We have an integrator who needs a cargo drone for one county's emergency office. When the roads near the power station are shut, it has to fly radiation protection kits from the depot to village yards. That's 50 kg at a time, in four of the county's own cartons: 365 x 530 mm and 715 mm tall, 4 mm fluted plastic board, double flaps underneath, carried upright. Supply five, so one can be packed while the drone is out. Cartons and batteries have to be changed by hand without tools, and the integrator has to reach the flight controller without dismantling the body.

A loaded flight takes six minutes and should end with a fifth of the charge left. The county's chargers are for 52 V packs; plan on 18 kW in a loaded hover. It flies in dry weather up to 35 °C, from pads 3 m square. If one motor or one battery quits, it must still come down under control. It travels in a van with a space 1.8 m long, 1.4 m wide and 1.4 m high. With batteries and empty cartons it should stay under 80 kg, so that four people can lift it.

We'd build about ten a year and I'd like each to cost us around 30,000 dollars, so there's no money for hard moulds. We're a small sheet-metal and machining shop. We don't make composites, and our machining tables end at about 1.25 m.

**Design reasoning**

**Lift inside a 3 m square**

I start with the mass. The cargo is 50 kg and I budget 64 kg for the aircraft with packs and empty cartons. Metal plates and fittings could bring that to an estimated 72 kg, so I size for 122 kg, or 1,200 N, and want about twice that at full throttle.

Four single 1,016 mm propellers give roughly 1,430 N, which leaves too little margin. At the same tip speed, 2,500 N would need 1,016 x √(2,500/1,430) = 1,340 mm, and four such discs, kept clear of the body, span over 3.2 m. Eight separate propellers in a ring span about 3.5 m even if their discs touch. So I stack two motors on each of four arms. With the rotors 825 mm from the centre both ways, the discs span 2 x (825 + 508) = 2,666 mm and pass about 50 mm outside the shell in plan. All eight give an estimated 2,500 N, or 625 N a pod.

Each propeller is driven directly. Hover needs about 19 x 1,200 / 2,500 = 9.1 N m a motor; the motor is rated at 12 and peaks at 19. If one motor stops, its partner would have to lift 1,200 / 4 = 300 N at an even share, and 250 N with the flight controller set as below, which isn't done yet. A single propeller gives about 1,430 / 4 = 357 N. That is enough to come down, at a torque above the rating. I buy stator, magnet ring and propeller, and make the base, bell and shaft round two sealed 6002 bearings. A right-hand screw holds each shaft in them. On threadlocker alone it could work loose, whichever way the rotor turns, and the rotor could come off. So it also has a wedge-locking washer, on a retainer pinned to the shaft so that it can't turn with the screw.

**Arms that fold past the legs**

The open aircraft is far too wide for the van. Arms that come off would mean unplugging six heavy leads per arm every trip, so the arms fold with their leads in place, laid in waves inside the tube for slack. They leave the hull's corners at 70° to its length and fold 110°, so each ends parallel to the body, 444 mm from the centreline.

At full throttle the arm bends with 625 N x 0.66 m = 412 N m at its root block. Bought carbon tube of 50 x 1.5 has a section modulus of 2,690 mm³, so it sees 153 MPa. The cross bolts lie horizontally, on the neutral axis. At the fold, 450 mm in from the rotor, 281 N m passes through two vertical 10 mm pins: a hinge pin and a ball-lock pin, 62 mm apart. Pins of 8 mm would see twice the bending stress, (10/8)³ = 1.95. The clevis and tongue are milled from 7075. The hinge pin's bushes leave 3 mm of metal round them, which is enough: 281 N m / 2 / 26 mm = 5.4 kN on 2 x 3 x 12 mm is 75 MPa, and the press fit adds about 50, against a yield of about 480.

One thin plate can't take the root moment. Two 1.5 mm decks of 7075, 68 mm apart, take it as a couple: 441 N m at the block's middle over 69.5 mm is 6.3 kN in each deck. The friction of four M5 screws holds about 3 kN, so two 6 mm dowels per face carry it, at 3.17 kN / (6 x 1.5) = 350 MPa on the deck, under the same yield. Two round dowels tolerate almost no pitch error, and a 1,360 mm deck is longer than our machining table. The decks are therefore laser-cut, bolted up with the four blocks, and reamed together. The price is that the six pieces stay a matched set.

**Four cartons between the skids**

A sling would swing, and the cartons have to stay upright. Cartons two by two would be at least 730 mm wide. The legs would then move out to about 415 mm from the centreline, under the folded arms, and the floor would span 830 mm. A single row is 530 mm wide and stays outside the discs. It rides on a floor 79 mm off the ground, between skids 630 mm apart.

Each of the five cartons is riveted through both bottom flaps to its own folded 5052 cradle. The cradle's hems hook under two aluminium channels, so the carton can slide but not lift. The channels are 1,566 mm long, past our table, and have to be drilled in two settings. The row enters from the tail against two stop screws and is shut in by two pull-ring pins. Cut edges on cradles and floor plates can cut whoever changes cartons, so their drawings must call for breaking them by hand; the model has no such note yet.

The gear is bought carbon tube, 40 x 1. Its 9.3 m weigh 1.8 kg; steel of the same size would weigh 9 kg. One milled slit clamp, used 72 times between laser-cut plates, makes every tube joint, so one small part is made 720 times a year. The row sits 85 mm aft, so the rear legs carry 60% of it. At 2.1 g that is 56 kg x 9.81 x 2.1 x 0.6 / 2 = 350 N on each rear leg, plus the floor's share. Clamp friction has to carry it, which isn't shown yet. If a clamp slips, an M4 cross bolt at each leg's foot and knee holds the cargo: 350 N / (2 x 4 x 1) = 44 MPa on the tube's walls.

**Two separate supplies**

Two 52 V, 30 Ah packs each have their own fuse, contactor, current sensor and power board. They meet at two tinned aluminium bars, which feed eight controllers, each on the plus side through its own 125 A fuse. A loaded hover draws 18,000 / 52 = 346 A. One pack alone can supply that. If hover takes 24 kW, it carries 462 A, 10% over the 420 A of its plug with 12 mm pins, so the plugs must be larger than those in the model. Plus and minus run side by side to keep the field at the compasses low.

The controllers hang fins-down over four 80 mm fans, which draw outside air through slots in the belly.

**A skin without moulds**

The shell is 2 mm ASA, vacuum-formed over plugs and trimmed. Injection moulds make no sense for ten sets a year. The body is 1.43 m long, past our table, so the canopy is in two halves and the belly in three parts, with the same end piece at nose and tail. Bought carbon plate would be lighter than 7075 sheet, but the 80 kg limit leaves room for metal and the cost aim favours it.

A hatch 730 mm long opens over packs, boards and flight controller. Two knobs under the belly release it, and friction hinges hold it open.

**Building and servicing it**

The gear is built first. The lower deck gets its spars, root blocks, controllers, bars and trays, then the belly from below, and goes onto the gear as one hull. The upper deck and avionics follow, then the arms with their motors, whose leads plug in through windows in that deck. Canopy, packs, hatch and cartons come last. The radios sit outside the hatch opening, so changing one means taking off the hatch and a canopy half.

**Check against the brief**

- Payload, 50 kg: to be tested. All eight propellers give an estimated 2,500 N, or 2,500 / 1,200 = 2.1 times the loaded weight. The model has only the upper four, the transport and empty-ferry state, and their 1,430 N leaves too little reserve over 1,200 N. So the lower four have to be ordered with each aircraft as a kit, with their covers and 16 M4 x 40 screws.
- Pad, 3 m: met only square to it, at 2.67 m with 167 mm to spare a side. Turned 45°, the discs span 2 x (825√2 + 508) = 3,350 mm, so the heading and landing error must be worked out.
- Van: met at 1.59 x 1.26 x 1.24 m, with cartons out and lower propellers off. Folded, those would strike the legs or each other. Refitting them takes 16 screws, which is slow.
- Mass, 80 kg: to be tested on the scales; 64 kg budgeted, about 75 kg estimated with metal plates and fittings, all eight propellers and the fifth carton.
- Hover, 18 kW: missed by my estimate, and to be tested. Ideal power at 114 kg is 1,120^1.5 / √(2 x 1.2 x 3.24) = 13.4 kW, so it needs 75% overall efficiency. At 122 kg, eight motors at 9.1 N m and 3,900 x √(9.1/19) = 2,700 rpm put out 20.6 kW at their shafts. With 85% through motors and controllers, that is 24 kW from the packs. The 7075 plates weigh about 8 kg in all, so carbon ones would save only about 4 and still leave 24 x (118/122)^1.5 = 23 kW; does the integrator accept 23 with them, at a higher cost, or 24 without?
- Six minutes: to be tested. 52 V x 60 Ah x 0.8 = 2.5 kWh gives 8.3 minutes at 18 kW and 6.2 at 24, less what the climb takes. The whole flight's charge must be worked out; if it falls short, the packs must grow.
- One motor or pack lost: missed by my estimate for a pack, to be tested for a motor; the margins are thin, and the pilot must land at once. At 24 kW a single pack carries 462 A, over its plug's 420 A. With a motor out, the flight controller must be set to shift lift to the other diagonal pair of arms: 250 N on the weak pod and the one opposite, and 350 N on each of the other two.
- 35 °C: to be tested; I estimate the controllers at 41 K over the air. Their heat, and that of motors and packs, must be worked out for 24 kW.
- Five cartons, one packed while the drone is out: met. All five have cradles; without its own, the fifth couldn't go aboard.
- Changing packs and cartons without tools: met, but the front carton comes out last.
- Flight controller within reach: met, under the hatch.
- Cost: not costed; the parts must be priced before release. Formed skins, laser-cut metal plates, stock tube and the common clamp serve it.

Weak spots that remain:

- The fold pins are highly stressed in bending at full throttle and need a rig test, as does the clamps' grip.
- Full throttle draws 525 A through each 500 A fuse, or 525 x 24 / 18 = 700 A if hover takes 24 kW, so it is for seconds only. On one pack, 462 A is 92% of the fuse's rating, too near for a whole descent. Capping the throttle at 500 A on one pack would leave only 500 / 462 = 1.08 times the hover power, and that is over the plug's 420 A. So larger fuses and plugs are needed, with a cap to suit them.
- The cargo row sits 85 mm aft, and the forward packs correct only part of that.
- The bows under the hatch are flexible, so its foam seals lightly in the middle. With open vents as well, this is no rain machine.
- The gear has no damping beyond rubber pads, so the sink rate it can take must be worked out.

**Hover power is still open**

The model that follows has the 7075 plates, not the carbon ones. Its release waits for the integrator's answer on hover power, and for the larger plugs and fuses.

design.py (build123d, millimetres) builds the pieces and their assembly, and ends with product, the parts list, where each made piece names the folder of its shop programs. Part 1 of 4:

FILE: design.py
"""Coaxial cargo drone for 50 kg: four folding arms, eight motors, a faceted shell and a cargo floor for four boxes."""

import functools
import math

from build123d import *


CLEAR = {3: 3.4, 4: 4.5, 5: 5.5, 6: 6.6, 8: 9}
THREAD_PITCH = {3: 0.5, 4: 0.7, 5: 0.8, 6: 1.0, 8: 1.25}
STANDOFF_HOLE, CLINCH_HOLE = {3: 4.2, 4: 7.1}, {3: 4.2, 4: 5.4}  # self-clinching standoffs and nuts; those in 7075 are of the hardened stainless kind
BOND, TUBE_BOND, LEAD_IN = 0.1, 0.2, 0.5  # play of a bonded seat on a machined face and on drawn tube; chamfer of a seat
PRESS, SLIP = 0.02, 0.02  # interference of bushes, dowels and the bearings' outer rings; play of a dowel in the piece that it locates
RIVET_HOLE = 4.2
BASE = (Align.CENTER, Align.CENTER, Align.MIN)

# ---- Rotors and arms. Along an arm, x runs outward from the motor axis
ROTOR_XY = 825
ARM_Z, ARM_ANGLE = 1112, 70
ARM_D, ARM_WALL = 50, 1.5
ARM_END, FOLD_X, ROOT_X = 85, -450, -660
POD_CLAMPS = (-88, 77)
POD_CLAMP_W, POD_CLAMP_H, POD_CLAMP_T, POD_CLAMP_PITCH = 72, 34, 10, 61
POD_DOWEL = (4, 10)  # through the inner clamp into the tube: it sets the pod upright and at its radius
LEAD_WAY, KEEPER = (20, 2), (14, 1)  # way for the leads through the motor plate and so deep into the clamp, and the strip that shuts it
MOTOR_PLATE, MOTOR_PLATE_D, MOTOR_PLATE_W = 4, 92, 74
MOTOR_Z = POD_CLAMP_H + MOTOR_PLATE
FOLD_H, FOLD_BODY, FOLD_PIN_Y, KNUCKLE, FOLD_RANGE = 60, 25, 31, 9, 110
TONGUE_H, TONGUE_PLAY, CABLE_BORE = 38, 0.2, 32
KNUCKLE_GAP = 0.15  # between the open halves, so that the lock pin always goes in
KNUCKLE_TAPER, EAR_ANGLE, BORE_ROUND = 20, (180 - FOLD_RANGE) / 2, 2
EAR_HOLE = (FOLD_BODY - KNUCKLE, FOLD_PIN_Y + (FOLD_BODY - KNUCKLE) * math.tan(math.radians(EAR_ANGLE)))  # takes the lock pin when the arm is folded
LOCK_HEAD, LOCK_RING = 14, (25, 2.5)  # ball-lock pins with a pull ring
SLACK_WAVE, SLACK_RISE = 45, 11  # half a wave of the leads in an arm; the waves give the 60 mm that folding takes
SOCKET_D, SOCKET_FLAT, SOCKET_FLOOR, SOCKET_SCALLOP = 57, 55, 15, (12, 20)
CLEVIS_LENGTH, CLEVIS_BOLT = 70, 52
TONGUE_LENGTH, TONGUE_BOLT = 105, 88
PIN_D, PIN_PLAY, PIN_HEAD = 10, 0.04, (15, 2)
CLIP_GROOVE = (8, 1.1)  # DIN 6799 size 8
BUSH_D, BUSH_LENGTH = 12, 12
ROOT_LENGTH, ROOT_W, ROOT_END, ROOT_BOLT = 90, 70, 15, 82  # root block
ROOT_WINDOW, ROOT_THREAD = 62, 12
ROOT_SCREWS = [(x, y) for x in (-ROOT_END / 2, ROOT_END / 2 - ROOT_LENGTH) for y in (-29, 29)]
ROOT_DOWEL, ROOT_DOWEL_IN, ROOT_DOWEL_Y = (6, 10), 7.5, 17  # two in each deck take the arm's moment in shear
ROOT_DOWELS = [(-ROOT_END / 2, ROOT_DOWEL_Y), (ROOT_END / 2 - ROOT_LENGTH, -ROOT_DOWEL_Y)]
ROOT_PILOT = 5.5  # the dowels' holes in blocks and decks, until these are bolted up in a trial build and reamed together

# ---- Motor, 147.5 x 55
MOTOR_D, MOTOR_H, MOTOR_PCD = 147.5, 55, 60
BEARING, BEARING_CLASS = (15, 32, 9), "C3"  # 6002, sealed; both rings are pressed, so it has the larger internal clearance
BEARING_INNER_RING, BEARING_SPAN = 20.4, 18
JOURNAL, HOUSING = BEARING[0] + 0.01, BEARING[1] - PRESS  # m5 and N7
BEARING_TOP = 2 * BEARING[2] + BEARING_SPAN
BASE_D, BASE_FLANGE, BASE_SEAT_D, BASE_SEAT, BASE_HUB_D, BASE_LIP_D, BASE_H = 134, 3, 72, 12, 42, 28, 38
BASE_VENT_D, BASE_VENT_R, BASE_VENTS = 24, 51, 10
DOWEL = (3, 10)
STATOR_D, STATOR_Z, STATOR_SLOTS = 134, (11, 35), 36
RING_Z, RING_BORE, MAGNETS, MAGNET_T = (8, 43), 141, 42, 3
BELL_SPIGOT, BELL_BORE, BELL_ROOF, BELL_BOSS_D, BELL_TOP = 5, 137, 52.5, 54, 60
BELL_VENTS, BELL_VENT_ARC, BELL_VENT_W, BELL_VENT_TOP = 8, 26, 12, 51
SHAFT_FLANGE_D, SHAFT_FLANGE, SHAFT_SHOULDER_D, SHAFT_TOP, SHAFT_FOOT = 37, 6.5, 19, 90, 0.5
HUB_D, HUB_H, HUB_PCD, PILOT_D = 38, 11, 28, 10
RETAINER = (20, 3)
RETAINER_DOWEL, RETAINER_DOWEL_R = (2, 8), 5.3  # keeps the retainer from turning with its screw
WEDGE_WASHER = (10.8, 6.5, 1.8)
PEAK_THRUST = 625  # newtons of one pod at full throttle
PROP_D, PROP_HUB_H, PROP_COVER = 1016, 10, 2  # 40 x 13.1 inch
# radius, chord, twist, thickness, height of the leading edge over the hub's middle
BLADE_ROWS = [(14, 38, 0, 8, 0), (45, 42, 3, 8, 1), (80, 64, 14, 8, 3), (120, 86, 19, 8, 4), (190, 86, 16, 7, 4), (290, 70, 11, 5, 4), (400, 53, 8, 4, 5), (475, 37, 7, 3, 6), (PROP_D / 2, 12, 6, 1.2, 6)]
PROP_ANGLES = {"front left": 135, "front right": 1, "rear right": 170, "rear left": 35}
PARK_SKEW = 20  # of a parked propeller to its arm, so that the blades of two folded arms lie side by side

# ---- Landing gear
TUBE_D, TUBE_WALL = 40, 1
CLAMP_W, CLAMP_H, CLAMP_T, CLAMP_PITCH = 57, 22.5, 8, 48
CLAMP_SLIT, CLAMP_PLAY = 1.5, 0.1  # the slit lets a clamp grip stock tube that is up to 0.2 under size; its bolt is drawn up to 1 N m, a pod's to 3
END_PLUG, PLUG_RIB = (2, 5), 0.1  # flange and stem of the plugs and grommets in the tubes' ends. Their soft rib is 0.6 over the bore, and is drawn as seated
PLATE, PLATE_HALF = 1.5, 30
SANDWICH = CLAMP_H + PLATE
PAD = (25, 15)  # rubber pads under the floor
LEG_X, LEG_Y, LEG_TOP = 436, 315, 1087
SKID_Z, SKID_ENDS, RAIL_Z = PAD[1] + SANDWICH, (-570, 705), 628
TEE_SPAN, TEE_STEM, TEE_GAP = 60, (60, 94), TUBE_D / 2  # a branch butts on its through tube
KNEE_LEG, KNEE_CROSS = (68, 102), (76, 110)  # clamps, from where the tubes' axes cross
LEG_BOLTS = (40, 85)  # cross bolts through a leg, from the axes of its skid and its cross tube; their nuts are run up only until they touch
CROSS_LENGTH = 510
SADDLE, SADDLE_SHEET, SADDLE_CLAMPS, SADDLE_POST_AT = (156, 340), 2, (-160, -78, 78, 160), (69, 135)
RACK, RACK_POST_AT = (260, 270), (110, 120)
SADDLE_POST_D = 16
SADDLE_SPACER = (12, 2.5)  # under each post, so that both plates carry it

# ---- Cargo floor and boxes
FLOOR_X, FLOOR_CLAMP = (-119, 289), 61
SHOE_X, SHOE_CLAMP, SHOE_LENGTH, SHOE_POST = (-542, 676), 17, 136, 116
FLOOR_HALF = LEG_Y + PLATE_HALF
FLANGE_H, FLANGE_BEND, FLANGE_RAIL = 13, 4 * PLATE, 6  # the plates' edges are folded between the skids, so that they bear compression; the flat beside each fold
FLOOR_FLANGE, SHOE_FLANGE, FLOOR_WINDOW = 480, 540, 458
SHOE_WINDOW, TOE_WINDOW = (91, 264), 204  # corner of the shoe's window, and its half width toward the toe
FLOOR_Z = SKID_Z + SANDWICH
BEARER, BEARER_Y, BEARER_BACK, SPACER = (15, 20, 1.5), 245, 236, (10, 2.5)  # channels on their sides, on which the cradles slide
CRADLE, CRADLE_SHEET = (180, 410, 13), 1.2  # ribbed middle of the cradle under each box
RUNNER_Y, RUNNER_HEM = (212, 260), (1.5, 10)  # its runners, and the inner radius and the leg of the hems that hook under the bearers' flanges
BOX_RIVET, BOX_RIVET_AT = (4.8, 20), (150, 222)  # shank and spread legs of the rivets that hold a box on its cradle
BOX, BOX_PITCH, BOX_COUNT, CARGO_X, SPARE_BOX_X = (365, 530, 715), 382, 4, 85.5, -885
BOX_SHEET, BOX_WELDS, BOX_WELD_D, BOX_TAPE = 4, 14, 5, (48, 0.2, 60)
HAND_HOLE, HAND_HOLE_DROP = (70, 34), 97
CARGO_LENGTH, CARGO_PLAY, CARGO_PIN_D = BOX_COUNT * BOX_PITCH, 0.2, 8
BOX_XS = [CARGO_X + (k - (BOX_COUNT - 1) / 2) * BOX_PITCH for k in range(BOX_COUNT)]
CARGO_STOP, CARGO_LOCK = CARGO_X - (CARGO_LENGTH + 8.5) / 2, CARGO_X + (CARGO_LENGTH + LOCK_HEAD) / 2  # a screw's head ahead of the row, a lock pin's behind it
BEARER_ENDS, BEARER_LEAD_IN = (CARGO_STOP - 7, CARGO_LOCK + 20), 30
BEARER_TOP = FLOOR_Z + BEARER[0]
CRADLE_TOP = BEARER_TOP + CRADLE_SHEET
BEARER_BOLTS = [SHOE_X[0] - SHOE_POST, *FLOOR_X, SHOE_X[1] + SHOE_POST]

# ---- Centre frame
DECK, DECK_GAP = 1.5, 68
LOWER_Z, UPPER_Z = ARM_Z - DECK_GAP / 2, ARM_Z + DECK_GAP / 2  # the faces between the decks
DECK_TOP = UPPER_Z + DECK
SADDLE_TOP = LOWER_Z - DECK - DECK_GAP
CROSS_Z = SADDLE_TOP - SADDLE_SHEET - CLAMP_H
DECK_PLAN = [(565, 222), (642, 194), (680, 110)]
POST_D = 10
DECK_POSTS = [(578, 30), (660, 70)]
PILOT_POST_XS, PILOT_POST_Y = (110, 205), 40  # tie the decks together under the flight controller, on both sides of the bars
SPAR_SHEET, SPAR_BEND, SPAR_FLANGE, SPAR_ROW, SPAR_WINDOW = 1.5, 4.5, 25, 16, 38  # folded channels between the decks; the row of holes is measured from the back
SIDE_SPAR_Y, SIDE_SPAR_LENGTH, SIDE_SPAR_HOLES = 196, 1106, (20, 120, 220, 295, 367, 436, 505, 545)
CROSS_SPAR_LENGTH, CROSS_SPAR_HOLES = 388, (62, 184)
BELLY_SCREWS, BELLY_STANDOFF = [(110, 200), (310, 200), (592, 52), (652, 128)], 8
ESC, ESC_X, ESC_YS, ESC_SCREWS, ESC_FOOT = (117, 56, 43), LEG_X, (-87, -29, 29, 87), [(-48, -21), (48, 21)], 3
FAN, FAN_Y, FAN_BORE, FAN_PITCH = (80, 25), 58, 76, 71.5  # an 80 mm fan under each pair of controllers
DUCT, DUCT_WALL = (108, 226, 9), 8  # foam frame round each intake, between deck and belly
VENT, VENT_PITCH, VENT_COUNT, OUTLET_X = (102, 10), 14.5, 7, 180  # slots in the belly
PHASE_PLUG, PHASE_PLUG_X, PHASE_PLUG_Z, PLUG_POLES = (40, 37, 13), 519, 1121, 12
PACK, PACK_AT = (280, 150, 108), (-110, 113)
BEAM, BEAM_X, BEAM_LENGTH, BEAM_RIVETS = (25, 12, 1.5), 110, 388, (36, 110, 184)  # beams across the deck under the packs' ends
TRAY_SHEET, TRAY_LIP, TRAY_PLAY, TRAY_SCREWS, PACK_PAD = 1, 40, 0.4, (BEAM_X, 50), 5
STRAP, STRAP_X, STRAP_LAP = (25, 1.5), 78, 50
BUS, BUS_Y, BUS_LEAD, BUS_POSTS = (20, 4), 17, 12, (-110, 60)
PLUS_ARM, MINUS_ARM, BUS_FEED, MINUS_POST_Y = 297, 270, (235, 45), 46
BUS_HEIGHTS = {"minus": 20, "plus": 36}
FUSE_POST = BUS_HEIGHTS["plus"] + BUS[1]
BRANCH_FUSE, BRANCH_PITCH = (42, 12, 1), 30  # blade of a bolt-down fuse to ISO 8820-5 SF 30
FUSE_AT, STUD_PITCH, STUD_Z = (185, 168), 60, 24  # each pack has a fuse, a contactor, a sensor and a board on its own side
CONTACTOR_AT, CONTACTOR, CONTACTOR_PITCH = (300, 154), (56, 50), 28
SENSOR, SENSOR_X = (50, 20, 52), 205
TAP_FUSE, TAP_FUSE_AT, TAP_TERMINALS = (24, 40, 14), (337, 135), (6, 15)
BOARD, BOARD_AT, BOARD_HOLES, BOARD_STANDOFF = (100, 76, 1.6), (250, 74), (45, 33), 10
BOARD_INLET, BOARD_POLES, BOARD_SOCKET_Y = 43, 5, 31
BOARD_SOCKETS = {name: 10 * (k - 3.5) for k, name in enumerate(("sensors", "pilot", "radio", "camera", "front fan", "rear fan", "stop", "coil"))}
PILOT_X, PILOT_PLATE, DAMPERS, DAMPER_H = 150, (120, 76), (50, 28), 12
BOARD_TOP, PILOT_Z = UPPER_Z + BOARD_STANDOFF + BOARD[2], DECK_TOP + DAMPER_H + DECK
GNSS_X, RADIO_AT, CAMERA_X = 612, (440, 150), -655
SWITCH_AT, SWITCH_HOLE = (677, -176), 12.5
RANGE_TILT, RANGE_WEDGE = 8, (18, 2, 6)  # the rangefinder looks ahead of the cargo floor; its wedge is of square tube, so high in the middle
AERIAL_AT, AERIAL, SMA = (627, 60), (10, 45), 6.35  # upright under the belly, on an SMA socket with its 1/4-36 thread

# ---- Shell. The canopy is formed in two halves and the belly in three parts, to fit the router's table
SKIN, SEAM, BELLY_HALF = 2, 0.1, 606
TOP_Z, SIDE_LEAN, LIP_DRAFT = 1222, 25, 3
TOP_ROUND, SHOULDER_ROUND, CORNER_ROUND, CREASE = 40, 12, 14, 9
# x, then y and z of the top's edge and of the shoulder
CANOPY_ROWS = [(380, 215, TOP_Z, 241, 1214), (520, 208, 1202, 243, 1191), (596, 202, 1186, 262, 1169), (730, 194, 1147, 272, 1143)]
LIP_FOOT, LIP_PLAN = 1090, [(380, 275), (690, 279), (718, 202)]
LIP_LINE = [(360, 1140), (515, 1116), (535, 1116), (590, 1150), (612, 1150), (690, 1142), (730, 1142)]
DIMPLE_AT, DIMPLE_D, CANOPY_POST = (627, 159), 14, 22
HATCH_Z, HATCH_SILL, HATCH_HALF, HATCH_KNEE, HATCH_GAP, HATCH_RANGE = 1176, 276, 366, 1212, 2, 110
FINGER_LIP_Z, FINGER_LIP_LEAN = 1187, 42
BELLY_Z = LOWER_Z - BELLY_STANDOFF - SKIN
BELLY_RINGS = [
    (BELLY_Z, [(365, 232), (520, 232), (575, 230), (655, 210), (697, 192)]),
    (1102, [(365, 264), (520, 257), (580, 255), (660, 244), (701, 197)]),
    (1146, [(380, 269), (520, 261), (596, 268), (686, 268), (711, 199)]),
]
ARM_NOTCH, ARM_NOTCH_Z = 72, 1083
INTAKE_W, INTAKE_Z, GRILLE = 360, 1120, (380, 34, 2)
BOW_X, BOW_POST_AT, BOW_W = (325, 378), (338, 170), 400  # bows under the hatch's ends
GASKET, STRIKE = (14, 4.5), (30, 24, 20, 2)  # the strike is cut from tee bar: flange, length, depth and wall
LATCH, LATCH_Y, LATCH_SCREWS, LATCH_BOLT, LATCH_STROKE = (42, 16, 18), -188, (343, 353), 6, 7  # a slam latch under each bow
CORD_X, CORD_HOLE, KNOB = 341, 8, (16, 12)  # its release cord runs down to a knob under the belly
GRIP_PAD = (20, 20, 3.6)  # mushroom-head fastener, both halves engaged
SILL_LENGTH, SILL_SHEET, SILL_IN, SILL_LAP = 550, 1, 200, 4  # sills behind the side seams
SILL_PADS = (-240, -30, 30, 240)
SILL_SHIFT = GRIP_PAD[2] / math.cos(math.radians(SIDE_LEAN))  # the near sill stands back by its pads
BACKING = (100, 22, 1.5)  # spreads a hinge's torque over the hatch
HINGE_X, HINGE, HINGE_AXIS, HINGE_SCREWS = 180, (40, 20, 2.5), 4.5, 13  # on the far side
HINGE_Y = CANOPY_ROWS[0][3] + (CANOPY_ROWS[0][4] - HATCH_Z) * math.tan(math.radians(SIDE_LEAN))

FLIP = Rot(180, 0, 0)


def frame(origin, x, z):
    return Location(Plane(origin, x, z))


def corners(*points):
    """Each point in all four quadrants."""
    return [(a * x, b * y) for x, y in points for a in (-1, 1) for b in (-1, 1)]


def both_ways(values):
    return [s * v for v in values for s in (-1, 1)]


def round_about(quarter):
    """A closed outline, symmetric about both axes, from its corners in the first quadrant."""
    half = [(x, -y) for x, y in quarter] + quarter[::-1]
    return half + [(-x, -y) for x, y in half]


def bolt_circle(d, count=4, start=45):
    return [(d / 2 * math.cos(a), d / 2 * math.sin(a)) for a in (math.radians(start + 360 * k / count) for k in range(count))]


def clamp_holes(clamps, pitch=CLAMP_PITCH):
    """The bolt holes of clamps given as x, y and the turn from a tube along Y."""
    return [(x + s * pitch / 2 * math.cos(math.radians(a)), y + s * pitch / 2 * math.sin(math.radians(a))) for x, y, a in clamps for s in (-1, 1)]


def rounded(points, radius):
    with BuildSketch() as outline:
        Polygon(*points, align=None)
        fillet(outline.vertices(), radius)
    return outline.sketch


def turned(profile):
    """A body of revolution about Z from (diameter, z) points."""
    with BuildPart() as body:
        with BuildSketch(Plane.XZ):
            Polygon(*[(d / 2, z) for d, z in profile], align=None)
        revolve(axis=Axis.Z)
    return body.part


def sleeve(outside, bore, length):
    with BuildPart() as body:
        with BuildSketch():
            Circle(outside / 2)
            Circle(bore / 2, mode=Mode.SUBTRACT)
        extrude(amount=length)
    return body.part


def arm_frame(sx, sy):
    """The frame of an arm, on its motor axis."""
    a = math.radians(ARM_ANGLE)
    return frame((sx * ROTOR_XY, sy * ROTOR_XY, ARM_Z), (sx * math.cos(a), sy * math.sin(a), 0), (0, 0, 1))


def point(place, x=0.0, y=0.0, z=0.0):
    return [round(v, 3) for v in (place * Pos(x, y, z)).position]


def way(place, x=0.0, y=0.0, z=0.0):
    return [round(v, 6) + 0.0 for v in ((place * Pos(x, y, z)).position - place.position).normalized()]


def side_frame(x):
    """On the far side of the shell at the hatch's seam: y runs down the slope, z outward."""
    lean = math.radians(SIDE_LEAN)
    return frame((x, HINGE_Y, HATCH_Z), (1, 0, 0), (0, math.cos(lean), math.sin(lean)))


# ================================================================ landing gear

TEE_THROUGH = [(s * TEE_SPAN, 0, 90) for s in (-1, 1)]
TEE_BRANCH = [(0, y, 0) for y in TEE_STEM]
KNEE_ON_LEG = [(0, -y, 0) for y in KNEE_LEG]
KNEE_ON_CROSS = [(x, 0, 90) for x in KNEE_CROSS]
SADDLE_ON_CROSS = [(0, y, 0) for y in SADDLE_CLAMPS]
EDGE = 7  # from a row of bolts to the edge of its plate


def on_skid(half_span, side):
    return [(s * half_span, side * LEG_Y, 90) for s in (-1, 1)]


def slit_clamp(width, half_height, thickness, tube, pitch, bolt):
    """A collar between two plates; the bolt across its slit draws it shut."""
    with BuildPart() as clamp:
        with BuildSketch():
            RectangleRounded(width, 2 * half_height, 1)
            Circle((tube + CLAMP_PLAY) / 2, mode=Mode.SUBTRACT)
            Rectangle(width, CLAMP_SLIT, align=(Align.MIN, Align.CENTER), mode=Mode.SUBTRACT)
        extrude(amount=thickness)
        chamfer([e for e in clamp.edges().filter_by(GeomType.CIRCLE) if e.radius > tube / 2], LEAD_IN)
        with Locations(Plane.XZ), Locations((-pitch / 2, thickness / 2), (pitch / 2, thickness / 2)):
            Hole(CLEAR[bolt] / 2)
    return clamp.part


def make_tube_clamp():
    return slit_clamp(CLAMP_W, CLAMP_H, CLAMP_T, TUBE_D, CLAMP_PITCH, 4)


TUBE_LENGTHS = {"Leg": LEG_TOP - END_PLUG[0] - SKID_Z - TEE_GAP, "Skid": SKID_ENDS[1] - SKID_ENDS[0], "Side rail": 2 * (LEG_X - TEE_GAP), "Cross tube": CROSS_LENGTH}


def gear_tube(name):
    return sleeve(TUBE_D, TUBE_D - 2 * TUBE_WALL, TUBE_LENGTHS[name])


def make_leg():
    """Its cross bolts hold the cargo if a clamp slips. Their holes are drilled through those of the plates."""
    foot, knee = LEG_BOLTS
    with BuildPart() as leg:
        add(gear_tube("Leg"))
        with Locations(Plane.XZ), Locations((0, foot - TEE_GAP)):
            Hole(CLEAR[4] / 2)
        with Locations(Plane.YZ), Locations((0, CROSS_Z - knee - SKID_Z - TEE_GAP)):
            Hole(CLEAR[4] / 2)
    return leg.part


def make_tee_plate():
    with BuildPart() as plate:
        with BuildSketch() as outline:
            Rectangle(2 * (TEE_SPAN + EDGE), 2 * PLATE_HALF)
            Rectangle(2 * PLATE_HALF, TEE_STEM[1] + EDGE, align=(Align.CENTER, Align.MIN))
            fillet([v for v in outline.vertices() if abs(v.X) < TEE_SPAN and 0 < v.Y < TEE_STEM[0]], 24)
            fillet([v for v in outline.vertices() if abs(v.X) > TEE_SPAN or v.Y > TEE_STEM[1]], 5)
            with Locations(*clamp_holes(TEE_THROUGH + TEE_BRANCH), (0, LEG_BOLTS[0])):  # the last stays empty at the side rails
                Circle(CLEAR[4] / 2, mode=Mode.SUBTRACT)
            with GridLocations(TEE_SPAN, 1, 2, 1):
                SlotOverall(36, 10, mode=Mode.SUBTRACT)
            with Locations((0, TEE_STEM[0] + 10)):
                SlotOverall(36, 10, rotation=90, mode=Mode.SUBTRACT)
        extrude(amount=PLATE)
    return plate.part


def make_knee_plate():
    low, far, h = -KNEE_LEG[1] - EDGE, KNEE_CROSS[1] + EDGE, PLATE_HALF
    with BuildPart() as plate:
        with BuildSketch():
            add(rounded([(-h, low), (h, low), (h, -KNEE_LEG[0]), (KNEE_CROSS[0] - EDGE, -h), (far, -h), (far, h), (h + 14, h), (-h, -h - 16)], 5))
            with Locations(*clamp_holes(KNEE_ON_LEG + KNEE_ON_CROSS), (0, -LEG_BOLTS[1])):
                Circle(CLEAR[4] / 2, mode=Mode.SUBTRACT)
        extrude(amount=PLATE)
    return plate.part


def make_saddle_plate():
    x, y = SADDLE[0] / 2, SADDLE[1] / 2
    with BuildPart() as plate:
        with BuildSketch():
            RectangleRounded(*SADDLE, 10)
            with Locations(*clamp_holes(SADDLE_ON_CROSS)):
                Circle(CLEAR[4] / 2, mode=Mode.SUBTRACT)
            with Locations(*corners(SADDLE_POST_AT)):
                Circle(CLEAR[6] / 2, mode=Mode.SUBTRACT)
            for s in (-1, 1):
                add(rounded([(s * (x - 10), -66), (s * (x - 10), 66), (s * 6, 0)][::s], 7), mode=Mode.SUBTRACT)
                add(rounded([(-52, s * 68), (0, s * 12), (52, s * 68)][::s], 7), mode=Mode.SUBTRACT)
                add(rounded([(-46, s * 92), (46, s * 92), (22, s * (y - 26)), (-22, s * (y - 26))][::s], 7), mode=Mode.SUBTRACT)
        extrude(amount=SADDLE_SHEET)
    return plate.part


def make_rack_plate():
    with BuildPart() as plate:
        with BuildSketch():
            RectangleRounded(*RACK, 10)
            with Locations(*corners(RACK_POST_AT)):
                Circle(CLEAR[6] / 2, mode=Mode.SUBTRACT)
            with GridLocations(102, 122, 2, 2):
                RectangleRounded(90, 108, 14, mode=Mode.SUBTRACT)
        extrude(amount=PLATE)
    return plate.part


def post(d, length, thread):
    """A round post, tapped at both ends; a short one is tapped through."""
    deep = 3 * thread
    with BuildPart() as body:
        Cylinder(d / 2, length, align=BASE)
        chamfer(body.edges().filter_by(GeomType.CIRCLE), 0.5)
        with Locations(Pos(0, 0, length), FLIP):
            Hole(thread / 2, deep if length > 2.5 * deep else length)
    return body.part


def make_saddle_post():
    return post(SADDLE_POST_D, DECK_GAP, 6)


def spacer(d, wall):
    return sleeve(d, d - 2 * wall, 2 * CLAMP_H)


def make_saddle_spacer():
    return spacer(*SADDLE_SPACER)


# ================================================================ cargo floor and boxes


FLOOR_EDGE, SHOE_EDGE = FLOOR_CLAMP + EDGE, SHOE_CLAMP + EDGE
FLOOR_FOLDS, SHOE_FOLDS = [(s * FLOOR_EDGE, FLOOR_FLANGE) for s in (-1, 1)], [(-SHOE_EDGE, SHOE_FLANGE), (SHOE_LENGTH, FLOOR_FLANGE)]  # the edge's x, and the flange's length


def flanged(flat, folds):
    """A plate with flanges folded up along Y; each bend begins at the plate's edge."""
    out = FLANGE_BEND + PLATE
    with BuildPart() as plate:
        extrude(flat, PLATE)
        for x, length in folds:
            section = bent_strip([(abs(x) - PLATE, 0), (abs(x) + out, 0), (abs(x) + out, FLANGE_H)], PLATE, FLANGE_BEND)
            extrude(Rot(0, 0, 180 * (x < 0)) * (Plane.XZ * section), length / 2, both=True)
    return plate.part


def floor_flat():
    with BuildSketch() as flat:
        RectangleRounded(2 * FLOOR_EDGE, 2 * FLOOR_HALF, 5)
        with Locations(*clamp_holes(on_skid(FLOOR_CLAMP, -1) + on_skid(FLOOR_CLAMP, 1)), (0, -BEARER_Y), (0, BEARER_Y)):
            Circle(CLEAR[4] / 2, mode=Mode.SUBTRACT)
        with Locations(*corners((34, LEG_Y))):
            SlotOverall(32, 10, mode=Mode.SUBTRACT)
        RectangleRounded(2 * (FLOOR_EDGE - FLANGE_RAIL), FLOOR_WINDOW, 12, mode=Mode.SUBTRACT)
    return flat.sketch


def make_floor_plate():
    return flanged(floor_flat(), FLOOR_FOLDS)


def shoe_flat():
    back, heel, toe = -SHOE_EDGE, 44, BEARER_Y + 17
    with BuildSketch() as flat:
        add(rounded([(back, -FLOOR_HALF), (heel, -FLOOR_HALF), (SHOE_LENGTH, -toe), (SHOE_LENGTH, toe), (heel, FLOOR_HALF), (back, FLOOR_HALF)], 6))
        with Locations(*clamp_holes(on_skid(SHOE_CLAMP, -1) + on_skid(SHOE_CLAMP, 1))):
            Circle(CLEAR[4] / 2, mode=Mode.SUBTRACT)
        with Locations((SHOE_POST, -BEARER_Y), (SHOE_POST, BEARER_Y)):
            Circle(CLEAR[4] / 2, mode=Mode.SUBTRACT)
        with Locations((0, -LEG_Y), (0, LEG_Y)):
            SlotOverall(34, 8, mode=Mode.SUBTRACT)
        half = [(back + FLANGE_RAIL, SHOE_WINDOW[1]), SHOE_WINDOW, (SHOE_WINDOW[0], TOE_WINDOW), (SHOE_LENGTH - FLANGE_RAIL, TOE_WINDOW)]
        add(rounded([(x, -y) for x, y in half] + half[::-1], 12), mode=Mode.SUBTRACT)
    return flat.sketch


def make_shoe_plate():
    return flanged(shoe_flat(), SHOE_FOLDS)


def make_floor_spacer():
    return spacer(*SPACER)


def channel(size, start, end):
    """Along X, with its back on z = 0."""
    w, h, wall = size
    with BuildPart() as bar:
        with BuildSketch(Plane.YZ.offset(start)):
            Rectangle(w, h, align=(Align.CENTER, Align.MIN))
            with Locations((0, wall)):
                Rectangle(w - 2 * wall, h, align=(Align.CENTER, Align.MIN), mode=Mode.SUBTRACT)
        extrude(amount=end - start)
    return bar.part


BEARER_HOLES = {CLEAR[4]: BEARER_BOLTS, CLEAR[5]: [CARGO_STOP], CARGO_PIN_D + 0.2: [CARGO_LOCK]}
BEARER_ROW = BEARER_Y - BEARER_BACK


def make_bearer():
    """Drilled through both flanges, so that it serves either side. The bevel at its tail leads the cradles' hems on."""
    with BuildPart() as bearer:
        add(channel(BEARER, *BEARER_ENDS))
        split(bisect_by=Plane(Pos(BEARER_ENDS[1], 0) * Rot(0, 90 - BEARER_LEAD_IN, 0)), keep=Keep.BOTTOM)
        for d, places in BEARER_HOLES.items():
            with Locations(Plane.XZ), Locations(*[(x, BEARER_ROW) for x in places]):
                Hole(d / 2)
    return bearer.part


def bent_strip(points, thickness, radius=None):
    """The section of a sheet folded to an inner radius (one thickness if not given); points are its outer face, with the sheet on their left."""
    radius, outer = radius or thickness, [Vector(p) for p in points]
    left = [(b - a).normalized().rotate(Axis.Z, 90) for a, b in zip(outer, outer[1:])]
    inner = [p + (m + n) * thickness / (1 + m.dot(n)) for p, m, n in zip(outer, left[:1] + left, left + left[-1:])]
    with BuildSketch() as section:
        with BuildLine():
            FilletPolyline(*outer, radius=radius + thickness)
            FilletPolyline(*inner, radius=radius)
            Line(outer[0], inner[0])
            Line(outer[-1], inner[-1])
        make_face()
    return section.sketch


CRADLE_LINE = [(-CRADLE[0] / 2, CRADLE[2]), (-CRADLE[0] / 2, 0), (CRADLE[0] / 2, 0), (CRADLE[0] / 2, CRADLE[2])]
RUNNER_LENGTH = BOX_PITCH - CARGO_PLAY
HEM_Y = RUNNER_Y[1] - RUNNER_HEM[0] - CRADLE_SHEET  # where a hem leaves the flat


def cradle_floor(edge):
    """The flat of the cradle, with its runners out to y = edge."""
    with BuildSketch() as floor:
        Rectangle(CRADLE[0] - 4 * CRADLE_SHEET - 2, 2 * edge)
        with GridLocations(1, edge + RUNNER_Y[0], 1, 2):
            Rectangle(RUNNER_LENGTH, edge - RUNNER_Y[0])
        fillet([v for v in floor.vertices() if abs(v.Y) < HEM_Y - 1], 3)
    return floor.sketch


def cradle_cutouts():
    with BuildSketch() as cut:
        with GridLocations(1, 104, 1, 4):
            RectangleRounded(150, 92, 12)
        with Locations(*corners(BOX_RIVET_AT)):
            Circle((BOX_RIVET[0] + 0.2) / 2)
    return cut.sketch


def make_cradle():
    """Drawn upside down. Its ribs hang between the bearers; its runners lie on them and hook under their flanges."""
    radius, leg = RUNNER_HEM
    middle = CRADLE_SHEET + radius
    with BuildPart() as cradle:
        extrude(cradle_floor(HEM_Y), CRADLE_SHEET)
        extrude(Plane.XZ * bent_strip(CRADLE_LINE, CRADLE_SHEET), CRADLE[1] / 2, both=True)
        with BuildSketch(Plane.YZ) as hems:
            with Locations((HEM_Y, middle)):
                Circle(middle)
                Circle(radius, mode=Mode.SUBTRACT)
                Rectangle(middle, 2 * middle, align=(Align.MAX, Align.CENTER), mode=Mode.SUBTRACT)
            with Locations((HEM_Y, 2 * middle)):
                Rectangle(leg, CRADLE_SHEET, align=(Align.MAX, Align.MAX))
            mirror(hems.sketch_local, Plane.YZ)
        extrude(amount=RUNNER_LENGTH / 2, both=True)
        extrude(cradle_cutouts(), CRADLE_SHEET, mode=Mode.SUBTRACT)
    return cradle.part


BOX_WELD_AT = [(BOX[0] / 2 - 18, BOX[2] * (k + 0.75) / (BOX_WELDS + 0.5)) for k in range(BOX_WELDS)]
BOX_FLOOR = 2 * BOX_SHEET  # outer and inner flaps


def make_cargo_box():
    """A slotted carton of fluted board, welded at its lap and taped shut. The flutes and the single flaps are not drawn"""
    (length, width, height), (tape, film, tail) = BOX, BOX_TAPE
    with BuildPart() as box:
        Box(*BOX, align=BASE)
        fillet(box.edges(), BOX_SHEET)
        with BuildSketch(Plane.YZ):  # tape over the lid's seam and down both ends
            with Locations((0, height / 2 + film)):
                RectangleRounded(width + 2 * film, height, BOX_SHEET + film)
            with Locations((0, height - tail)):
                Rectangle(2 * width, height, align=(Align.CENTER, Align.MAX), mode=Mode.SUBTRACT)
        extrude(amount=tape / 2, both=True)
        with Locations((0, 0, BOX_FLOOR)):
            Box(length - 2 * BOX_SHEET, width - 2 * BOX_SHEET, height - 2 * BOX_FLOOR, align=BASE, mode=Mode.SUBTRACT)
        with Locations((0, 0, height)):  # the seam shows through the tape
            Box(1.5, width - 4 * BOX_SHEET, 2, mode=Mode.SUBTRACT)
        with BuildSketch(Plane.XZ):
            with Locations((0, height - HAND_HOLE_DROP)):
                SlotOverall(*HAND_HOLE)
        extrude(amount=width, both=True, mode=Mode.SUBTRACT)
        with Locations(Plane.XZ.offset(width / 2)), Locations(*BOX_WELD_AT):  # dimples of the ultrasonic welds
            Hole(BOX_WELD_D / 2, BOX_SHEET / 2)
        with Locations(FLIP), Locations(*corners(BOX_RIVET_AT)):
            Hole((BOX_RIVET[0] + 0.2) / 2, BOX_FLOOR)
    return box.part


def make_box_rivet():
    """As set: its three legs have folded out over both flaps."""
    (d, spread), grip = BOX_RIVET, CRADLE_SHEET + BOX_FLOOR
    with BuildPart() as rivet:
        add(turned([(0, -1.5), (d, -1.5), (2 * d, -0.5), (2 * d, 0), (d, 0), (d, grip + 5), (0, grip + 5)]))
        with Locations((0, 0, grip)), PolarLocations(0, 3):
            Box(spread / 2, 4, 2, align=(Align.MIN, Align.CENTER, Align.MIN))
    return rivet.part


def make_hand_grommet():
    length, height = HAND_HOLE
    with BuildPart() as grommet:
        with BuildSketch():
            SlotOverall(length + 8, height + 8)
            RectangleRounded(44, 60, 2)
        extrude(amount=2)
        with BuildSketch():
            SlotOverall(length - 0.2, height - 0.2)
        extrude(amount=-8)
        with BuildSketch(Plane.XY.offset(-BOX_SHEET - SEAM)):
            Rectangle(30, height + 1.2)
        extrude(amount=-1.5)
        with BuildSketch():
            SlotOverall(length - 3, height - 3)
        extrude(amount=8, both=True, mode=Mode.SUBTRACT)
    return grommet.part


# ================================================================ arms


def arm_tube(length, bolts):
    """Stock carbon tube. Its holes are drilled through those of the sockets and the pod's clamp, once it is bonded and set upright."""
    with BuildPart() as tube:
        add(sleeve(ARM_D, ARM_D - 2 * ARM_WALL, length))
        with Locations(Plane.XZ), Locations(*[(0, z) for z in bolts]):
            Hole(CLEAR[5] / 2)
    return tube.part


STUB_LENGTH = FOLD_X - SOCKET_FLOOR - ROOT_X + ROOT_LENGTH
STUB_BOLTS = (ROOT_LENGTH - ROOT_BOLT, STUB_LENGTH + SOCKET_FLOOR - CLEVIS_BOLT)
ARM_LENGTH = ARM_END - FOLD_X - SOCKET_FLOOR
ARM_BOLTS = (TONGUE_BOLT - SOCKET_FLOOR,)


def make_arm_stub():
    return arm_tube(STUB_LENGTH, STUB_BOLTS)


POD_DOWEL_Z = POD_CLAMPS[0] - FOLD_X - SOCKET_FLOOR


def make_arm_tube():
    with BuildPart() as tube:
        add(arm_tube(ARM_LENGTH, ARM_BOLTS))
        with Locations(Pos(-ARM_D / 2, 0, POD_DOWEL_Z) * Rot(0, -90, 0)):
            Hole((POD_DOWEL[0] + SLIP) / 2, 2 * ARM_WALL)
    return tube.part


def root_window():
    with BuildSketch() as window:
        with Locations((-ROOT_LENGTH / 2, 0)):
            RectangleRounded(ROOT_LENGTH - 2 * ROOT_END, ROOT_WINDOW, 9)
    return window.sketch


ROOT_FACES = [Pos(0, 0, DECK_GAP / 2), Pos(0, 0, -DECK_GAP / 2) * FLIP]


def make_root_block():
    """Two rings round the tube, joined by side walls of the full height."""
    with BuildPart() as block:
        Box(ROOT_LENGTH, ROOT_W, DECK_GAP, align=(Align.MAX, Align.CENTER, Align.CENTER))
        with Locations(Plane.YZ):
            Hole((ARM_D + TUBE_BOND) / 2)
        chamfer(block.edges().filter_by(GeomType.CIRCLE), LEAD_IN)
        extrude(root_window(), DECK_GAP, both=True, mode=Mode.SUBTRACT)
        with Locations(Plane.XZ), Locations((-ROOT_BOLT, 0)):
            Hole(CLEAR[5] / 2)
        with Locations(*ROOT_FACES):
            with Locations(*ROOT_SCREWS):
                Hole(5 / 2, ROOT_THREAD)
            with Locations(*ROOT_DOWELS):
                Hole((ROOT_DOWEL[0] - PRESS) / 2, ROOT_DOWEL_IN + 0.5)
    return block.part


def knuckle_plan():
    """Half a fold seen along its pins. Beside the hinge it rises to an ear, whose hole meets the other half's at the end of the fold."""
    flank = lambda x, angle: FOLD_PIN_Y + KNUCKLE / math.cos(math.radians(angle)) + x * math.tan(math.radians(angle))
    with BuildSketch() as plan:
        Polygon((FOLD_BODY, -flank(FOLD_BODY, -KNUCKLE_TAPER)), (FOLD_BODY, flank(FOLD_BODY, EAR_ANGLE)),
                (-KNUCKLE, flank(-KNUCKLE, EAR_ANGLE)), (-KNUCKLE, -flank(-KNUCKLE, -KNUCKLE_TAPER)), align=None)
        fillet(plan.vertices().group_by(Axis.X)[0], KNUCKLE + 0.5)
        fillet(plan.vertices().sort_by(Axis.Y)[-1], KNUCKLE)
    return plan.sketch


def knuckle_room():
    """The room for the other half's nose and ear; its edges stop the arm, open and folded."""
    width = 2 * (KNUCKLE + KNUCKLE_GAP)
    with BuildSketch() as room:
        Rectangle(width, 4 * FOLD_PIN_Y)
        with Locations((0, FOLD_PIN_Y)):
            Rectangle(2 * FOLD_PIN_Y, width, rotation=EAR_ANGLE)
    return room.sketch


def bore_mouth(half):
    """The edge over which the leads bend when the arm is folded."""
    return half.edges().filter_by(GeomType.CIRCLE).filter_by(lambda e: abs(e.radius - CABLE_BORE / 2) < 0.01).sort_by(Axis.X)[0]


def fold_half(length, bolt):
    """The knuckle block with its socket along +X."""
    with BuildPart() as half:
        extrude(knuckle_plan(), FOLD_H / 2, both=True)
        with Locations(Plane.YZ.offset(FOLD_BODY)):
            Cylinder(SOCKET_D / 2, length - FOLD_BODY, align=BASE)
        with Locations(Plane.YZ.offset(length)):
            Hole((ARM_D + TUBE_BOND) / 2, length - SOCKET_FLOOR)
            Hole(CABLE_BORE / 2)
        chamfer(half.edges().filter_by(GeomType.CIRCLE).group_by(Axis.X)[-1], LEAD_IN)
        with BuildSketch():  # flats for the cross bolt
            with Locations((bolt, 0)), GridLocations(1, SOCKET_FLAT + SOCKET_SCALLOP[1], 1, 2):
                SlotCenterToCenter(*SOCKET_SCALLOP)
        extrude(amount=SOCKET_D / 2, both=True, mode=Mode.SUBTRACT)
        with Locations(Plane.XZ), Locations((bolt, 0)):
            Hole(CLEAR[5] / 2)
    return half.part


HINGE_HOLE, LOCK_HOLES = (0, FOLD_PIN_Y), [(0, -FOLD_PIN_Y), EAR_HOLE]


def make_fold_clevis():
    with BuildPart() as clevis:
        add(fold_half(CLEVIS_LENGTH, CLEVIS_BOLT))
        extrude(knuckle_room(), (TONGUE_H + TONGUE_PLAY) / 2, both=True, mode=Mode.SUBTRACT)
        with Locations(HINGE_HOLE, *LOCK_HOLES):
            Hole(PIN_D / 2)
        fillet(bore_mouth(clevis), BORE_ROUND)
    return clevis.part


def make_fold_tongue():
    with BuildPart() as tongue:
        add(fold_half(TONGUE_LENGTH, TONGUE_BOLT))
        for s in (-1, 1):
            extrude(Pos(0, 0, s * TONGUE_H / 2) * knuckle_room(), s * FOLD_H, mode=Mode.SUBTRACT)
        with Locations(HINGE_HOLE):
            Hole(BUSH_D / 2)
        with Locations(*LOCK_HOLES):
            Hole(PIN_D / 2)
        fillet(bore_mouth(tongue), BORE_ROUND)
    return tongue.part


PIN_LENGTH = FOLD_H + 4
PIN_GROOVE_Z = -FOLD_H - 0.2
PIN_PROFILE = [(PIN_D - 1, -PIN_LENGTH), (PIN_D - PIN_PLAY, 0.5 - PIN_LENGTH), (PIN_D - PIN_PLAY, 0), (PIN_HEAD[0], 0), (PIN_HEAD[0], PIN_HEAD[1])]


def make_hinge_pin():
    with BuildPart() as pin:
        add(turned([(0, -PIN_LENGTH), *PIN_PROFILE, (0, PIN_HEAD[1])]))
        with Locations((0, 0, PIN_GROOVE_Z - CLIP_GROOVE[1])):
            add(sleeve(PIN_D + 1, *CLIP_GROOVE), mode=Mode.SUBTRACT)
    return pin.part


def ring_pin(d, grip):
    """A ball-lock pin with its button; the pull ring lies folded down toward +X."""
    # The balls, which keep it in until the button is pressed, and its lanyard are not drawn
    ring, wire = LOCK_RING
    with BuildPart() as pin:
        add(turned([(0, -grip - 7), (d - 2, -grip - 7), (d - 0.06, -grip - 6), (d - 0.06, 0), (LOCK_HEAD, 0), (LOCK_HEAD, 3), (11, 4), (11, 9), (6, 9), (6, 11), (0, 11)]))
        with Locations((ring / 2 + 2, 0, 6.5)):
            Torus(ring / 2, wire / 2)
    return pin.part


def make_fold_bush():
    return sleeve(BUSH_D + PRESS, PIN_D, BUSH_LENGTH)


def make_pod_clamp():
    with BuildPart() as clamp:
        add(slit_clamp(POD_CLAMP_W, POD_CLAMP_H, POD_CLAMP_T, ARM_D, POD_CLAMP_PITCH, 5))
        with GridLocations(1, 2 * POD_CLAMP_H, 1, 2):
            Box(LEAD_WAY[0], 2 * LEAD_WAY[1], POD_CLAMP_T, align=BASE, mode=Mode.SUBTRACT)
        with Locations(Pos(0, POD_CLAMP_H, POD_CLAMP_T / 2) * Rot(-90, 0, 0)):
            Hole((POD_DOWEL[0] - PRESS) / 2, POD_CLAMP_H)
    return clamp.part


POD_ON_ARM = [(x, 0, 90) for x in POD_CLAMPS]


def make_motor_plate():
    inner, outer = POD_CLAMPS[0] - EDGE, POD_CLAMPS[1] + EDGE
    with BuildPart() as plate:
        with BuildSketch():
            with Locations(((inner + outer) / 2, 0)):
                RectangleRounded(outer - inner, MOTOR_PLATE_W, 6)
            Circle(MOTOR_PLATE_D / 2)
            Circle(BASE_LIP_D / 2, mode=Mode.SUBTRACT)
            with Locations(*bolt_circle(MOTOR_PCD), *clamp_holes(POD_ON_ARM, POD_CLAMP_PITCH)):
                Circle(CLEAR[5] / 2, mode=Mode.SUBTRACT)
            with GridLocations(2 * BASE_VENT_R + 6, 1, 2, 1):
                RectangleRounded(26, 44, 8, mode=Mode.SUBTRACT)
            with Locations((BASE_VENT_R, 0)):
                Rectangle(outer, LEAD_WAY[0], align=(Align.MIN, Align.CENTER), mode=Mode.SUBTRACT)
        extrude(amount=MOTOR_PLATE)
    return plate.part


def make_lead_keeper():
    """Holds the sleeved leads in their way, 8 under the spinning magnet ring."""
    with BuildPart() as keeper:
        with BuildSketch():
            RectangleRounded(KEEPER[0], MOTOR_PLATE_W, 6)
            with GridLocations(1, POD_CLAMP_PITCH, 1, 2):
                Circle(CLEAR[5] / 2, mode=Mode.SUBTRACT)
        extrude(amount=KEEPER[1])
    return keeper.part


# ================================================================ motors and propellers

BASE_OUTSIDE = [(BASE_HUB_D - 1, BASE_H), (BASE_HUB_D, BASE_H - 0.5), (BASE_HUB_D, BASE_SEAT), (BASE_SEAT_D, BASE_SEAT), (BASE_SEAT_D, BASE_FLANGE), (BASE_D, BASE_FLANGE), (BASE_D, 0)]
BASE_INSIDE = [(HOUSING + 1, 0), (HOUSING, 0.5), (HOUSING, BEARING_TOP), (BASE_LIP_D, BEARING_TOP), (BASE_LIP_D, BASE_H)]
DOWEL_AT = (-MOTOR_PCD / 2, 0)


def make_motor_base():
    with BuildPart() as base:
        add(turned(BASE_OUTSIDE + BASE_INSIDE))
        with BuildSketch():
            with PolarLocations(BASE_VENT_R, BASE_VENTS):
                Circle(BASE_VENT_D / 2)
            with Locations((BASE_VENT_R, 0)):  # way out for the leads
                Rectangle(BASE_D / 2, BASE_VENT_D, align=(Align.MIN, Align.CENTER))
            with Locations(*bolt_circle(MOTOR_PCD)):
                Circle(5 / 2)
            with Locations(DOWEL_AT):
                Circle((DOWEL[0] - PRESS) / 2)
        extrude(amount=BASE_SEAT, mode=Mode.SUBTRACT)
    return base.part


LEAD_BLOCK_X, LEAD_PITCH, PHASE_LEAD, LEAD_LAYER = 60, 6, 5, 8  # the leads are 8 AWG with a thin ETFE wall, each in a braided sleeve
LEAD_Z = -(MOTOR_PLATE + LEAD_WAY[1]) / 2


def make_stator():
    low, high = STATOR_Z
    with BuildPart() as stator:
        with BuildSketch(Plane.XY.offset(low)):
            Circle(49)
            Circle(43, mode=Mode.SUBTRACT)
            with PolarLocations(STATOR_D / 2 - 1.6, STATOR_SLOTS):
                Rectangle(3, 9.5)
        extrude(amount=high - low)
        with Locations((0, 0, (low + high) / 2)), PolarLocations(56.5, STATOR_SLOTS):  # wound teeth
            Box(16, 7.6, high - low + 7)
        with BuildSketch(Plane.XY.offset(BASE_SEAT)):  # spider
            Circle(44)
            Circle((BASE_HUB_D + BOND) / 2, mode=Mode.SUBTRACT)
            with PolarLocations(33, 6, 30):
                Circle(8.5, mode=Mode.SUBTRACT)
            with Locations(DOWEL_AT):
                Circle(DOWEL[0] / 2 + 0.05, mode=Mode.SUBTRACT)
        extrude(amount=high - BASE_SEAT - 3)
        with Locations((LEAD_BLOCK_X - 5, 0, 2 * LEAD_Z)):  # the leads leave below the mounting face
            Box(10, 3 * LEAD_PITCH, RING_Z[0] - 2 * LEAD_Z, align=BASE)
    return stator.part

def make_magnet_ring():
    with BuildPart() as ring:
        with Locations((0, 0, RING_Z[0])):
            add(sleeve(MOTOR_D, RING_BORE, RING_Z[1] - RING_Z[0]))
        with Locations((0, 0, sum(STATOR_Z) / 2)), PolarLocations((RING_BORE - MAGNET_T) / 2 + 0.2, MAGNETS):
            Box(MAGNET_T, 8.5, STATOR_Z[1] - STATOR_Z[0])
    return ring.part


BELL_FOOT = RING_Z[1] - BELL_SPIGOT
BELL_SKIRT = [(RING_BORE - 1, BELL_FOOT), (RING_BORE - BOND, BELL_FOOT + 0.5), (RING_BORE - BOND, RING_Z[1]), (MOTOR_D, RING_Z[1]), (MOTOR_D, MOTOR_H - 1.5)]
BELL_CROWN = [(BELL_BOSS_D - 2, BELL_TOP), (BELL_BOSS_D, BELL_TOP - 1), (BELL_BOSS_D, MOTOR_H + 0.5), (MOTOR_D - 2, MOTOR_H - 0.5), (MOTOR_D, MOTOR_H - 1.5)]
BELL_INSIDE = [(BELL_BORE, BELL_FOOT), (BELL_BORE, BELL_ROOF), (BEARING[0] + 1, BELL_ROOF), (BEARING[0], BELL_ROOF + 0.5), (BEARING[0], BELL_TOP)]
BELL_VENT_R = (MOTOR_D + BELL_BORE) / 4


def make_motor_bell():
    with BuildPart() as bell:
        add(turned(BELL_SKIRT + BELL_CROWN[-2::-1] + BELL_INSIDE[::-1]))
        with BuildSketch(Plane.XY.offset(BELL_FOOT)):
            with PolarLocations(0, BELL_VENTS):
                SlotArc(Edge.make_circle(BELL_VENT_R, start_angle=0, end_angle=BELL_VENT_ARC), BELL_VENT_W)
        extrude(amount=BELL_VENT_TOP - BELL_FOOT, mode=Mode.SUBTRACT)
        with Locations(*bolt_circle(HUB_PCD)):
            Hole(CLEAR[4] / 2)
    return bell.part


SHAFT_COLLAR = BELL_ROOF - SHAFT_FLANGE
SHAFT_BELOW = [(JOURNAL - 1, SHAFT_FOOT), (JOURNAL, SHAFT_FOOT + 0.5), (JOURNAL, BEARING_TOP), (SHAFT_SHOULDER_D, BEARING_TOP), (SHAFT_SHOULDER_D, SHAFT_COLLAR), (SHAFT_FLANGE_D, SHAFT_COLLAR)]
SHAFT_ABOVE = [(PILOT_D - 2, SHAFT_TOP), (PILOT_D - 0.04, SHAFT_TOP - 1), (PILOT_D - 0.04, BELL_TOP - 0.5), (BEARING[0] - 1, BELL_TOP - 0.5), (BEARING[0] + 0.03, BELL_TOP - 1), (BEARING[0] + 0.03, BELL_ROOF), (SHAFT_FLANGE_D, BELL_ROOF)]
SHAFT_THREAD = 17


def make_motor_shaft():
    with BuildPart() as shaft:
        add(turned([(0, SHAFT_FOOT), *SHAFT_BELOW, *SHAFT_ABOVE[::-1], (0, SHAFT_TOP)]))
        with Locations(Pos(0, 0, SHAFT_FOOT) * FLIP):
            Hole(6 / 2, SHAFT_THREAD)
        with Locations(Pos(RETAINER_DOWEL_R, 0, SHAFT_FOOT) * FLIP):
            Hole((RETAINER_DOWEL[0] - PRESS) / 2, 5.5)
        with Locations(*bolt_circle(HUB_PCD)):
            Hole(4 / 2)
    return shaft.part


INNER_SPACER = (SHAFT_SHOULDER_D, BEARING[0] + 0.2, BEARING_SPAN)
OUTER_SPACER = (BEARING[1] - 0.2, BASE_LIP_D, BEARING_SPAN)


def make_inner_spacer():
    return sleeve(*INNER_SPACER)


def make_outer_spacer():
    return sleeve(*OUTER_SPACER)


def make_retainer():
    with BuildPart() as retainer:
        add(sleeve(RETAINER[0], CLEAR[6], RETAINER[1]))
        with Locations((RETAINER_DOWEL_R, 0)):
            Hole((RETAINER_DOWEL[0] + SLIP) / 2)
    return retainer.part


def hub_disc(height, pilot):
    with BuildPart() as disc:
        add(sleeve(HUB_D, pilot, height))
        with Locations(*bolt_circle(HUB_PCD)):
            Hole(CLEAR[4] / 2)
    return disc.part


def make_propeller_hub():
    return hub_disc(HUB_H, PILOT_D)


def make_propeller_cover():
    return hub_disc(PROP_COVER, PILOT_D + 0.5)


def aerofoil(radius, chord, twist, thickness, rise):
    """A blade's section, with its leading edge toward +Y."""
    shape = [(1, -0.03), (0.7, -0.2), (0.3, -0.42), (0.06, -0.3), (0, 0), (0.06, 0.36), (0.3, 0.58), (0.7, 0.36), (1, 0.05)]
    place = Plane.YZ.offset(radius).location * Pos(0.36 * chord, PROP_HUB_H / 2 + rise - 0.6) * Rot(0, 0, twist)
    points = [(place * Pos(-u * chord, v * thickness)).position for u, v in shape]
    return Face(Wire([Edge.make_spline(points), Edge.make_line(points[-1], points[0])]))


@functools.cache
def make_propeller_ccw():
    with BuildPart() as propeller:
        Cylinder(HUB_D / 2 + 9, PROP_HUB_H, align=BASE)
        with PolarLocations(0, 2):
            add(loft([aerofoil(*row) for row in BLADE_ROWS], mode=Mode.PRIVATE))
        Hole(PILOT_D / 2)
        with Locations(*bolt_circle(HUB_PCD)):
            Hole(CLEAR[4] / 2)
    return propeller.part


def make_propeller_cw():
    with BuildPart() as propeller:
        add(mirror(make_propeller_ccw(), Plane.XZ, mode=Mode.PRIVATE))
    return propeller.part


# ================================================================ centre frame

ROOTS = [arm_frame(sx, sy) * Pos(ROOT_X, 0) for sx, sy in corners((1, 1))]
ROOT_HOLES = [tuple(point(root, x, y)[:2]) for root in ROOTS for x, y in ROOT_SCREWS]
UPPER_DOWELS, LOWER_DOWELS = ([tuple(point(root * face, x, y)[:2]) for root in ROOTS for x, y in ROOT_DOWELS] for face in ROOT_FACES)
BETWEEN_DECKS = corners(*DECK_POSTS) + [(x, y) for x in PILOT_POST_XS for y in both_ways([PILOT_POST_Y])]
HANGERS = [(s * LEG_X + x, y) for s in (-1, 1) for x, y in corners(SADDLE_POST_AT)]
ESC_Z = UPPER_Z + ESC_FOOT  # the controllers hang on posts, with their fins down over the fans
ESC_PLACES = [Pos(s * ESC_X, y, ESC_Z) * Rot(0, 0, 90 - 90 * s) * FLIP for s in (-1, 1) for y in ESC_YS]
ESC_HOLES = [tuple(point(place, x, y)[:2]) for place in ESC_PLACES for x, y in ESC_SCREWS]
PACKS = [(PACK_AT[0], s * PACK_AT[1]) for s in (-1, 1)]
TRAY_HOLES = [(px + x, py + y) for px, py in PACKS for x, y in corners(TRAY_SCREWS)]
BEAMS = [(PACK_AT[0] + s * BEAM_X, 0) for s in (-1, 1)]
BEAM_HOLES = [(x, y) for x, _ in BEAMS for y in both_ways(BEAM_RIVETS)]
PLUS_YS, MINUS_YS = ([y + math.copysign(1, y) * s * BUS_LEAD for y in ESC_YS] for s in (1, -1))
BUS_SUPPORTS = {"plus": [(-PLUS_ARM, 0), (PLUS_ARM, 0), *[(x, BUS_Y) for x in (*BUS_POSTS, BUS_FEED[0])]], "minus": [*corners((MINUS_ARM, MINUS_POST_Y)), *[(x, -BUS_Y) for x in BUS_POSTS]]}
BRANCH_POSTS = [(x, y) for x in both_ways([PLUS_ARM + BRANCH_PITCH]) for y in PLUS_YS]
FANS = corners((ESC_X, FAN_Y))
FAN_HOLES = [(fx + x, fy + y) for fx, fy in FANS for x, y in corners((FAN_PITCH / 2, FAN_PITCH / 2))]
SIDE_SPARS = [Pos(0, s * SIDE_SPAR_Y, LOWER_Z) * Rot(0, 0, -90 * s) for s in (-1, 1)]
CROSS_SPARS = [Pos(e * LEG_X + s * (SADDLE_POST_AT[0] + SPAR_ROW), 0, LOWER_Z) * Rot(0, 0, 90 - 90 * s) for e in (-1, 1) for s in (-1, 1)]
SPARS = [("Side spar", p, SIDE_SPAR_HOLES) for p in SIDE_SPARS] + [("Cross spar", p, CROSS_SPAR_HOLES) for p in CROSS_SPARS]
SPAR_HOLES = [tuple(point(place, -SPAR_ROW, y)[:2]) for _, place, holes in SPARS for y in both_ways(holes)]
SILL_XS, SILL_ROW = both_ways(x for x in SIDE_SPAR_HOLES if x < SILL_LENGTH / 2), SIDE_SPAR_Y + SPAR_ROW
POWER_SCREWS = [(s * STUD_PITCH / 4, 0) for s in (-1, 1)]
POWER_UNITS = [(piece, Pos(x, s * y, LOWER_Z) * Rot(0, 0, turn)) for s in (-1, 1)
               for piece, (x, y), turn in (("Main fuse", FUSE_AT, 0), ("Contactor", CONTACTOR_AT, 0), ("Current sensor", (SENSOR_X, PACK_AT[1]), 90))]
POWER_HOLES = [tuple(point(place, x, y)[:2]) for _, place in POWER_UNITS for x, y in POWER_SCREWS]
BOARDS = {s: Pos(BOARD_AT[0], s * BOARD_AT[1], BOARD_TOP) * Rot(0, 0, 90 * s) for s in (-1, 1)}
BOARD_POSTS = [tuple(point(place, x, y)[:2]) for place in BOARDS.values() for x, y in corners(BOARD_HOLES)]
CORDS = [(x, LATCH_Y) for x in both_ways([CORD_X])]
DAMPER_AT = [(PILOT_X + x, y) for x, y in corners(DAMPERS)]
CAMERA_HOLES = [(CAMERA_X, s * 12) for s in (-1, 1)]
DAMPER_HOLE = 7


def deck_blank(spar_hole):
    """What both decks share: the outline, and the holes for spars, posts, root blocks and the latches' cords."""
    with BuildSketch() as blank:
        add(rounded(round_about(DECK_PLAN), 12))
        for d, places in ((spar_hole, SPAR_HOLES), (CLEAR[4], BETWEEN_DECKS), (CLEAR[5], ROOT_HOLES), (CORD_HOLE, CORDS)):
            with Locations(*places):
                Circle(d / 2, mode=Mode.SUBTRACT)
    return blank.sketch


def windows(*boxes):
    """Rounded windows, each from x0 to x1 and y0 to y1."""
    with BuildSketch() as cut:
        for x0, x1, y0, y1 in boxes:
            with Locations(((x0 + x1) / 2, (y0 + y1) / 2)):
                RectangleRounded(abs(x1 - x0), abs(y1 - y0), 10)
    return cut.sketch


DOWEL_SEAT = ROOT_DOWEL[0] + SLIP
LOWER_DECK_SEATS = [(STANDOFF_HOLE[4], corners(*BELLY_SCREWS)), (CLINCH_HOLE[4], FAN_HOLES), (DOWEL_SEAT, LOWER_DOWELS)]
UPPER_DECK_SEATS = [(STANDOFF_HOLE[3], BOARD_POSTS), (DOWEL_SEAT, UPPER_DOWELS)]
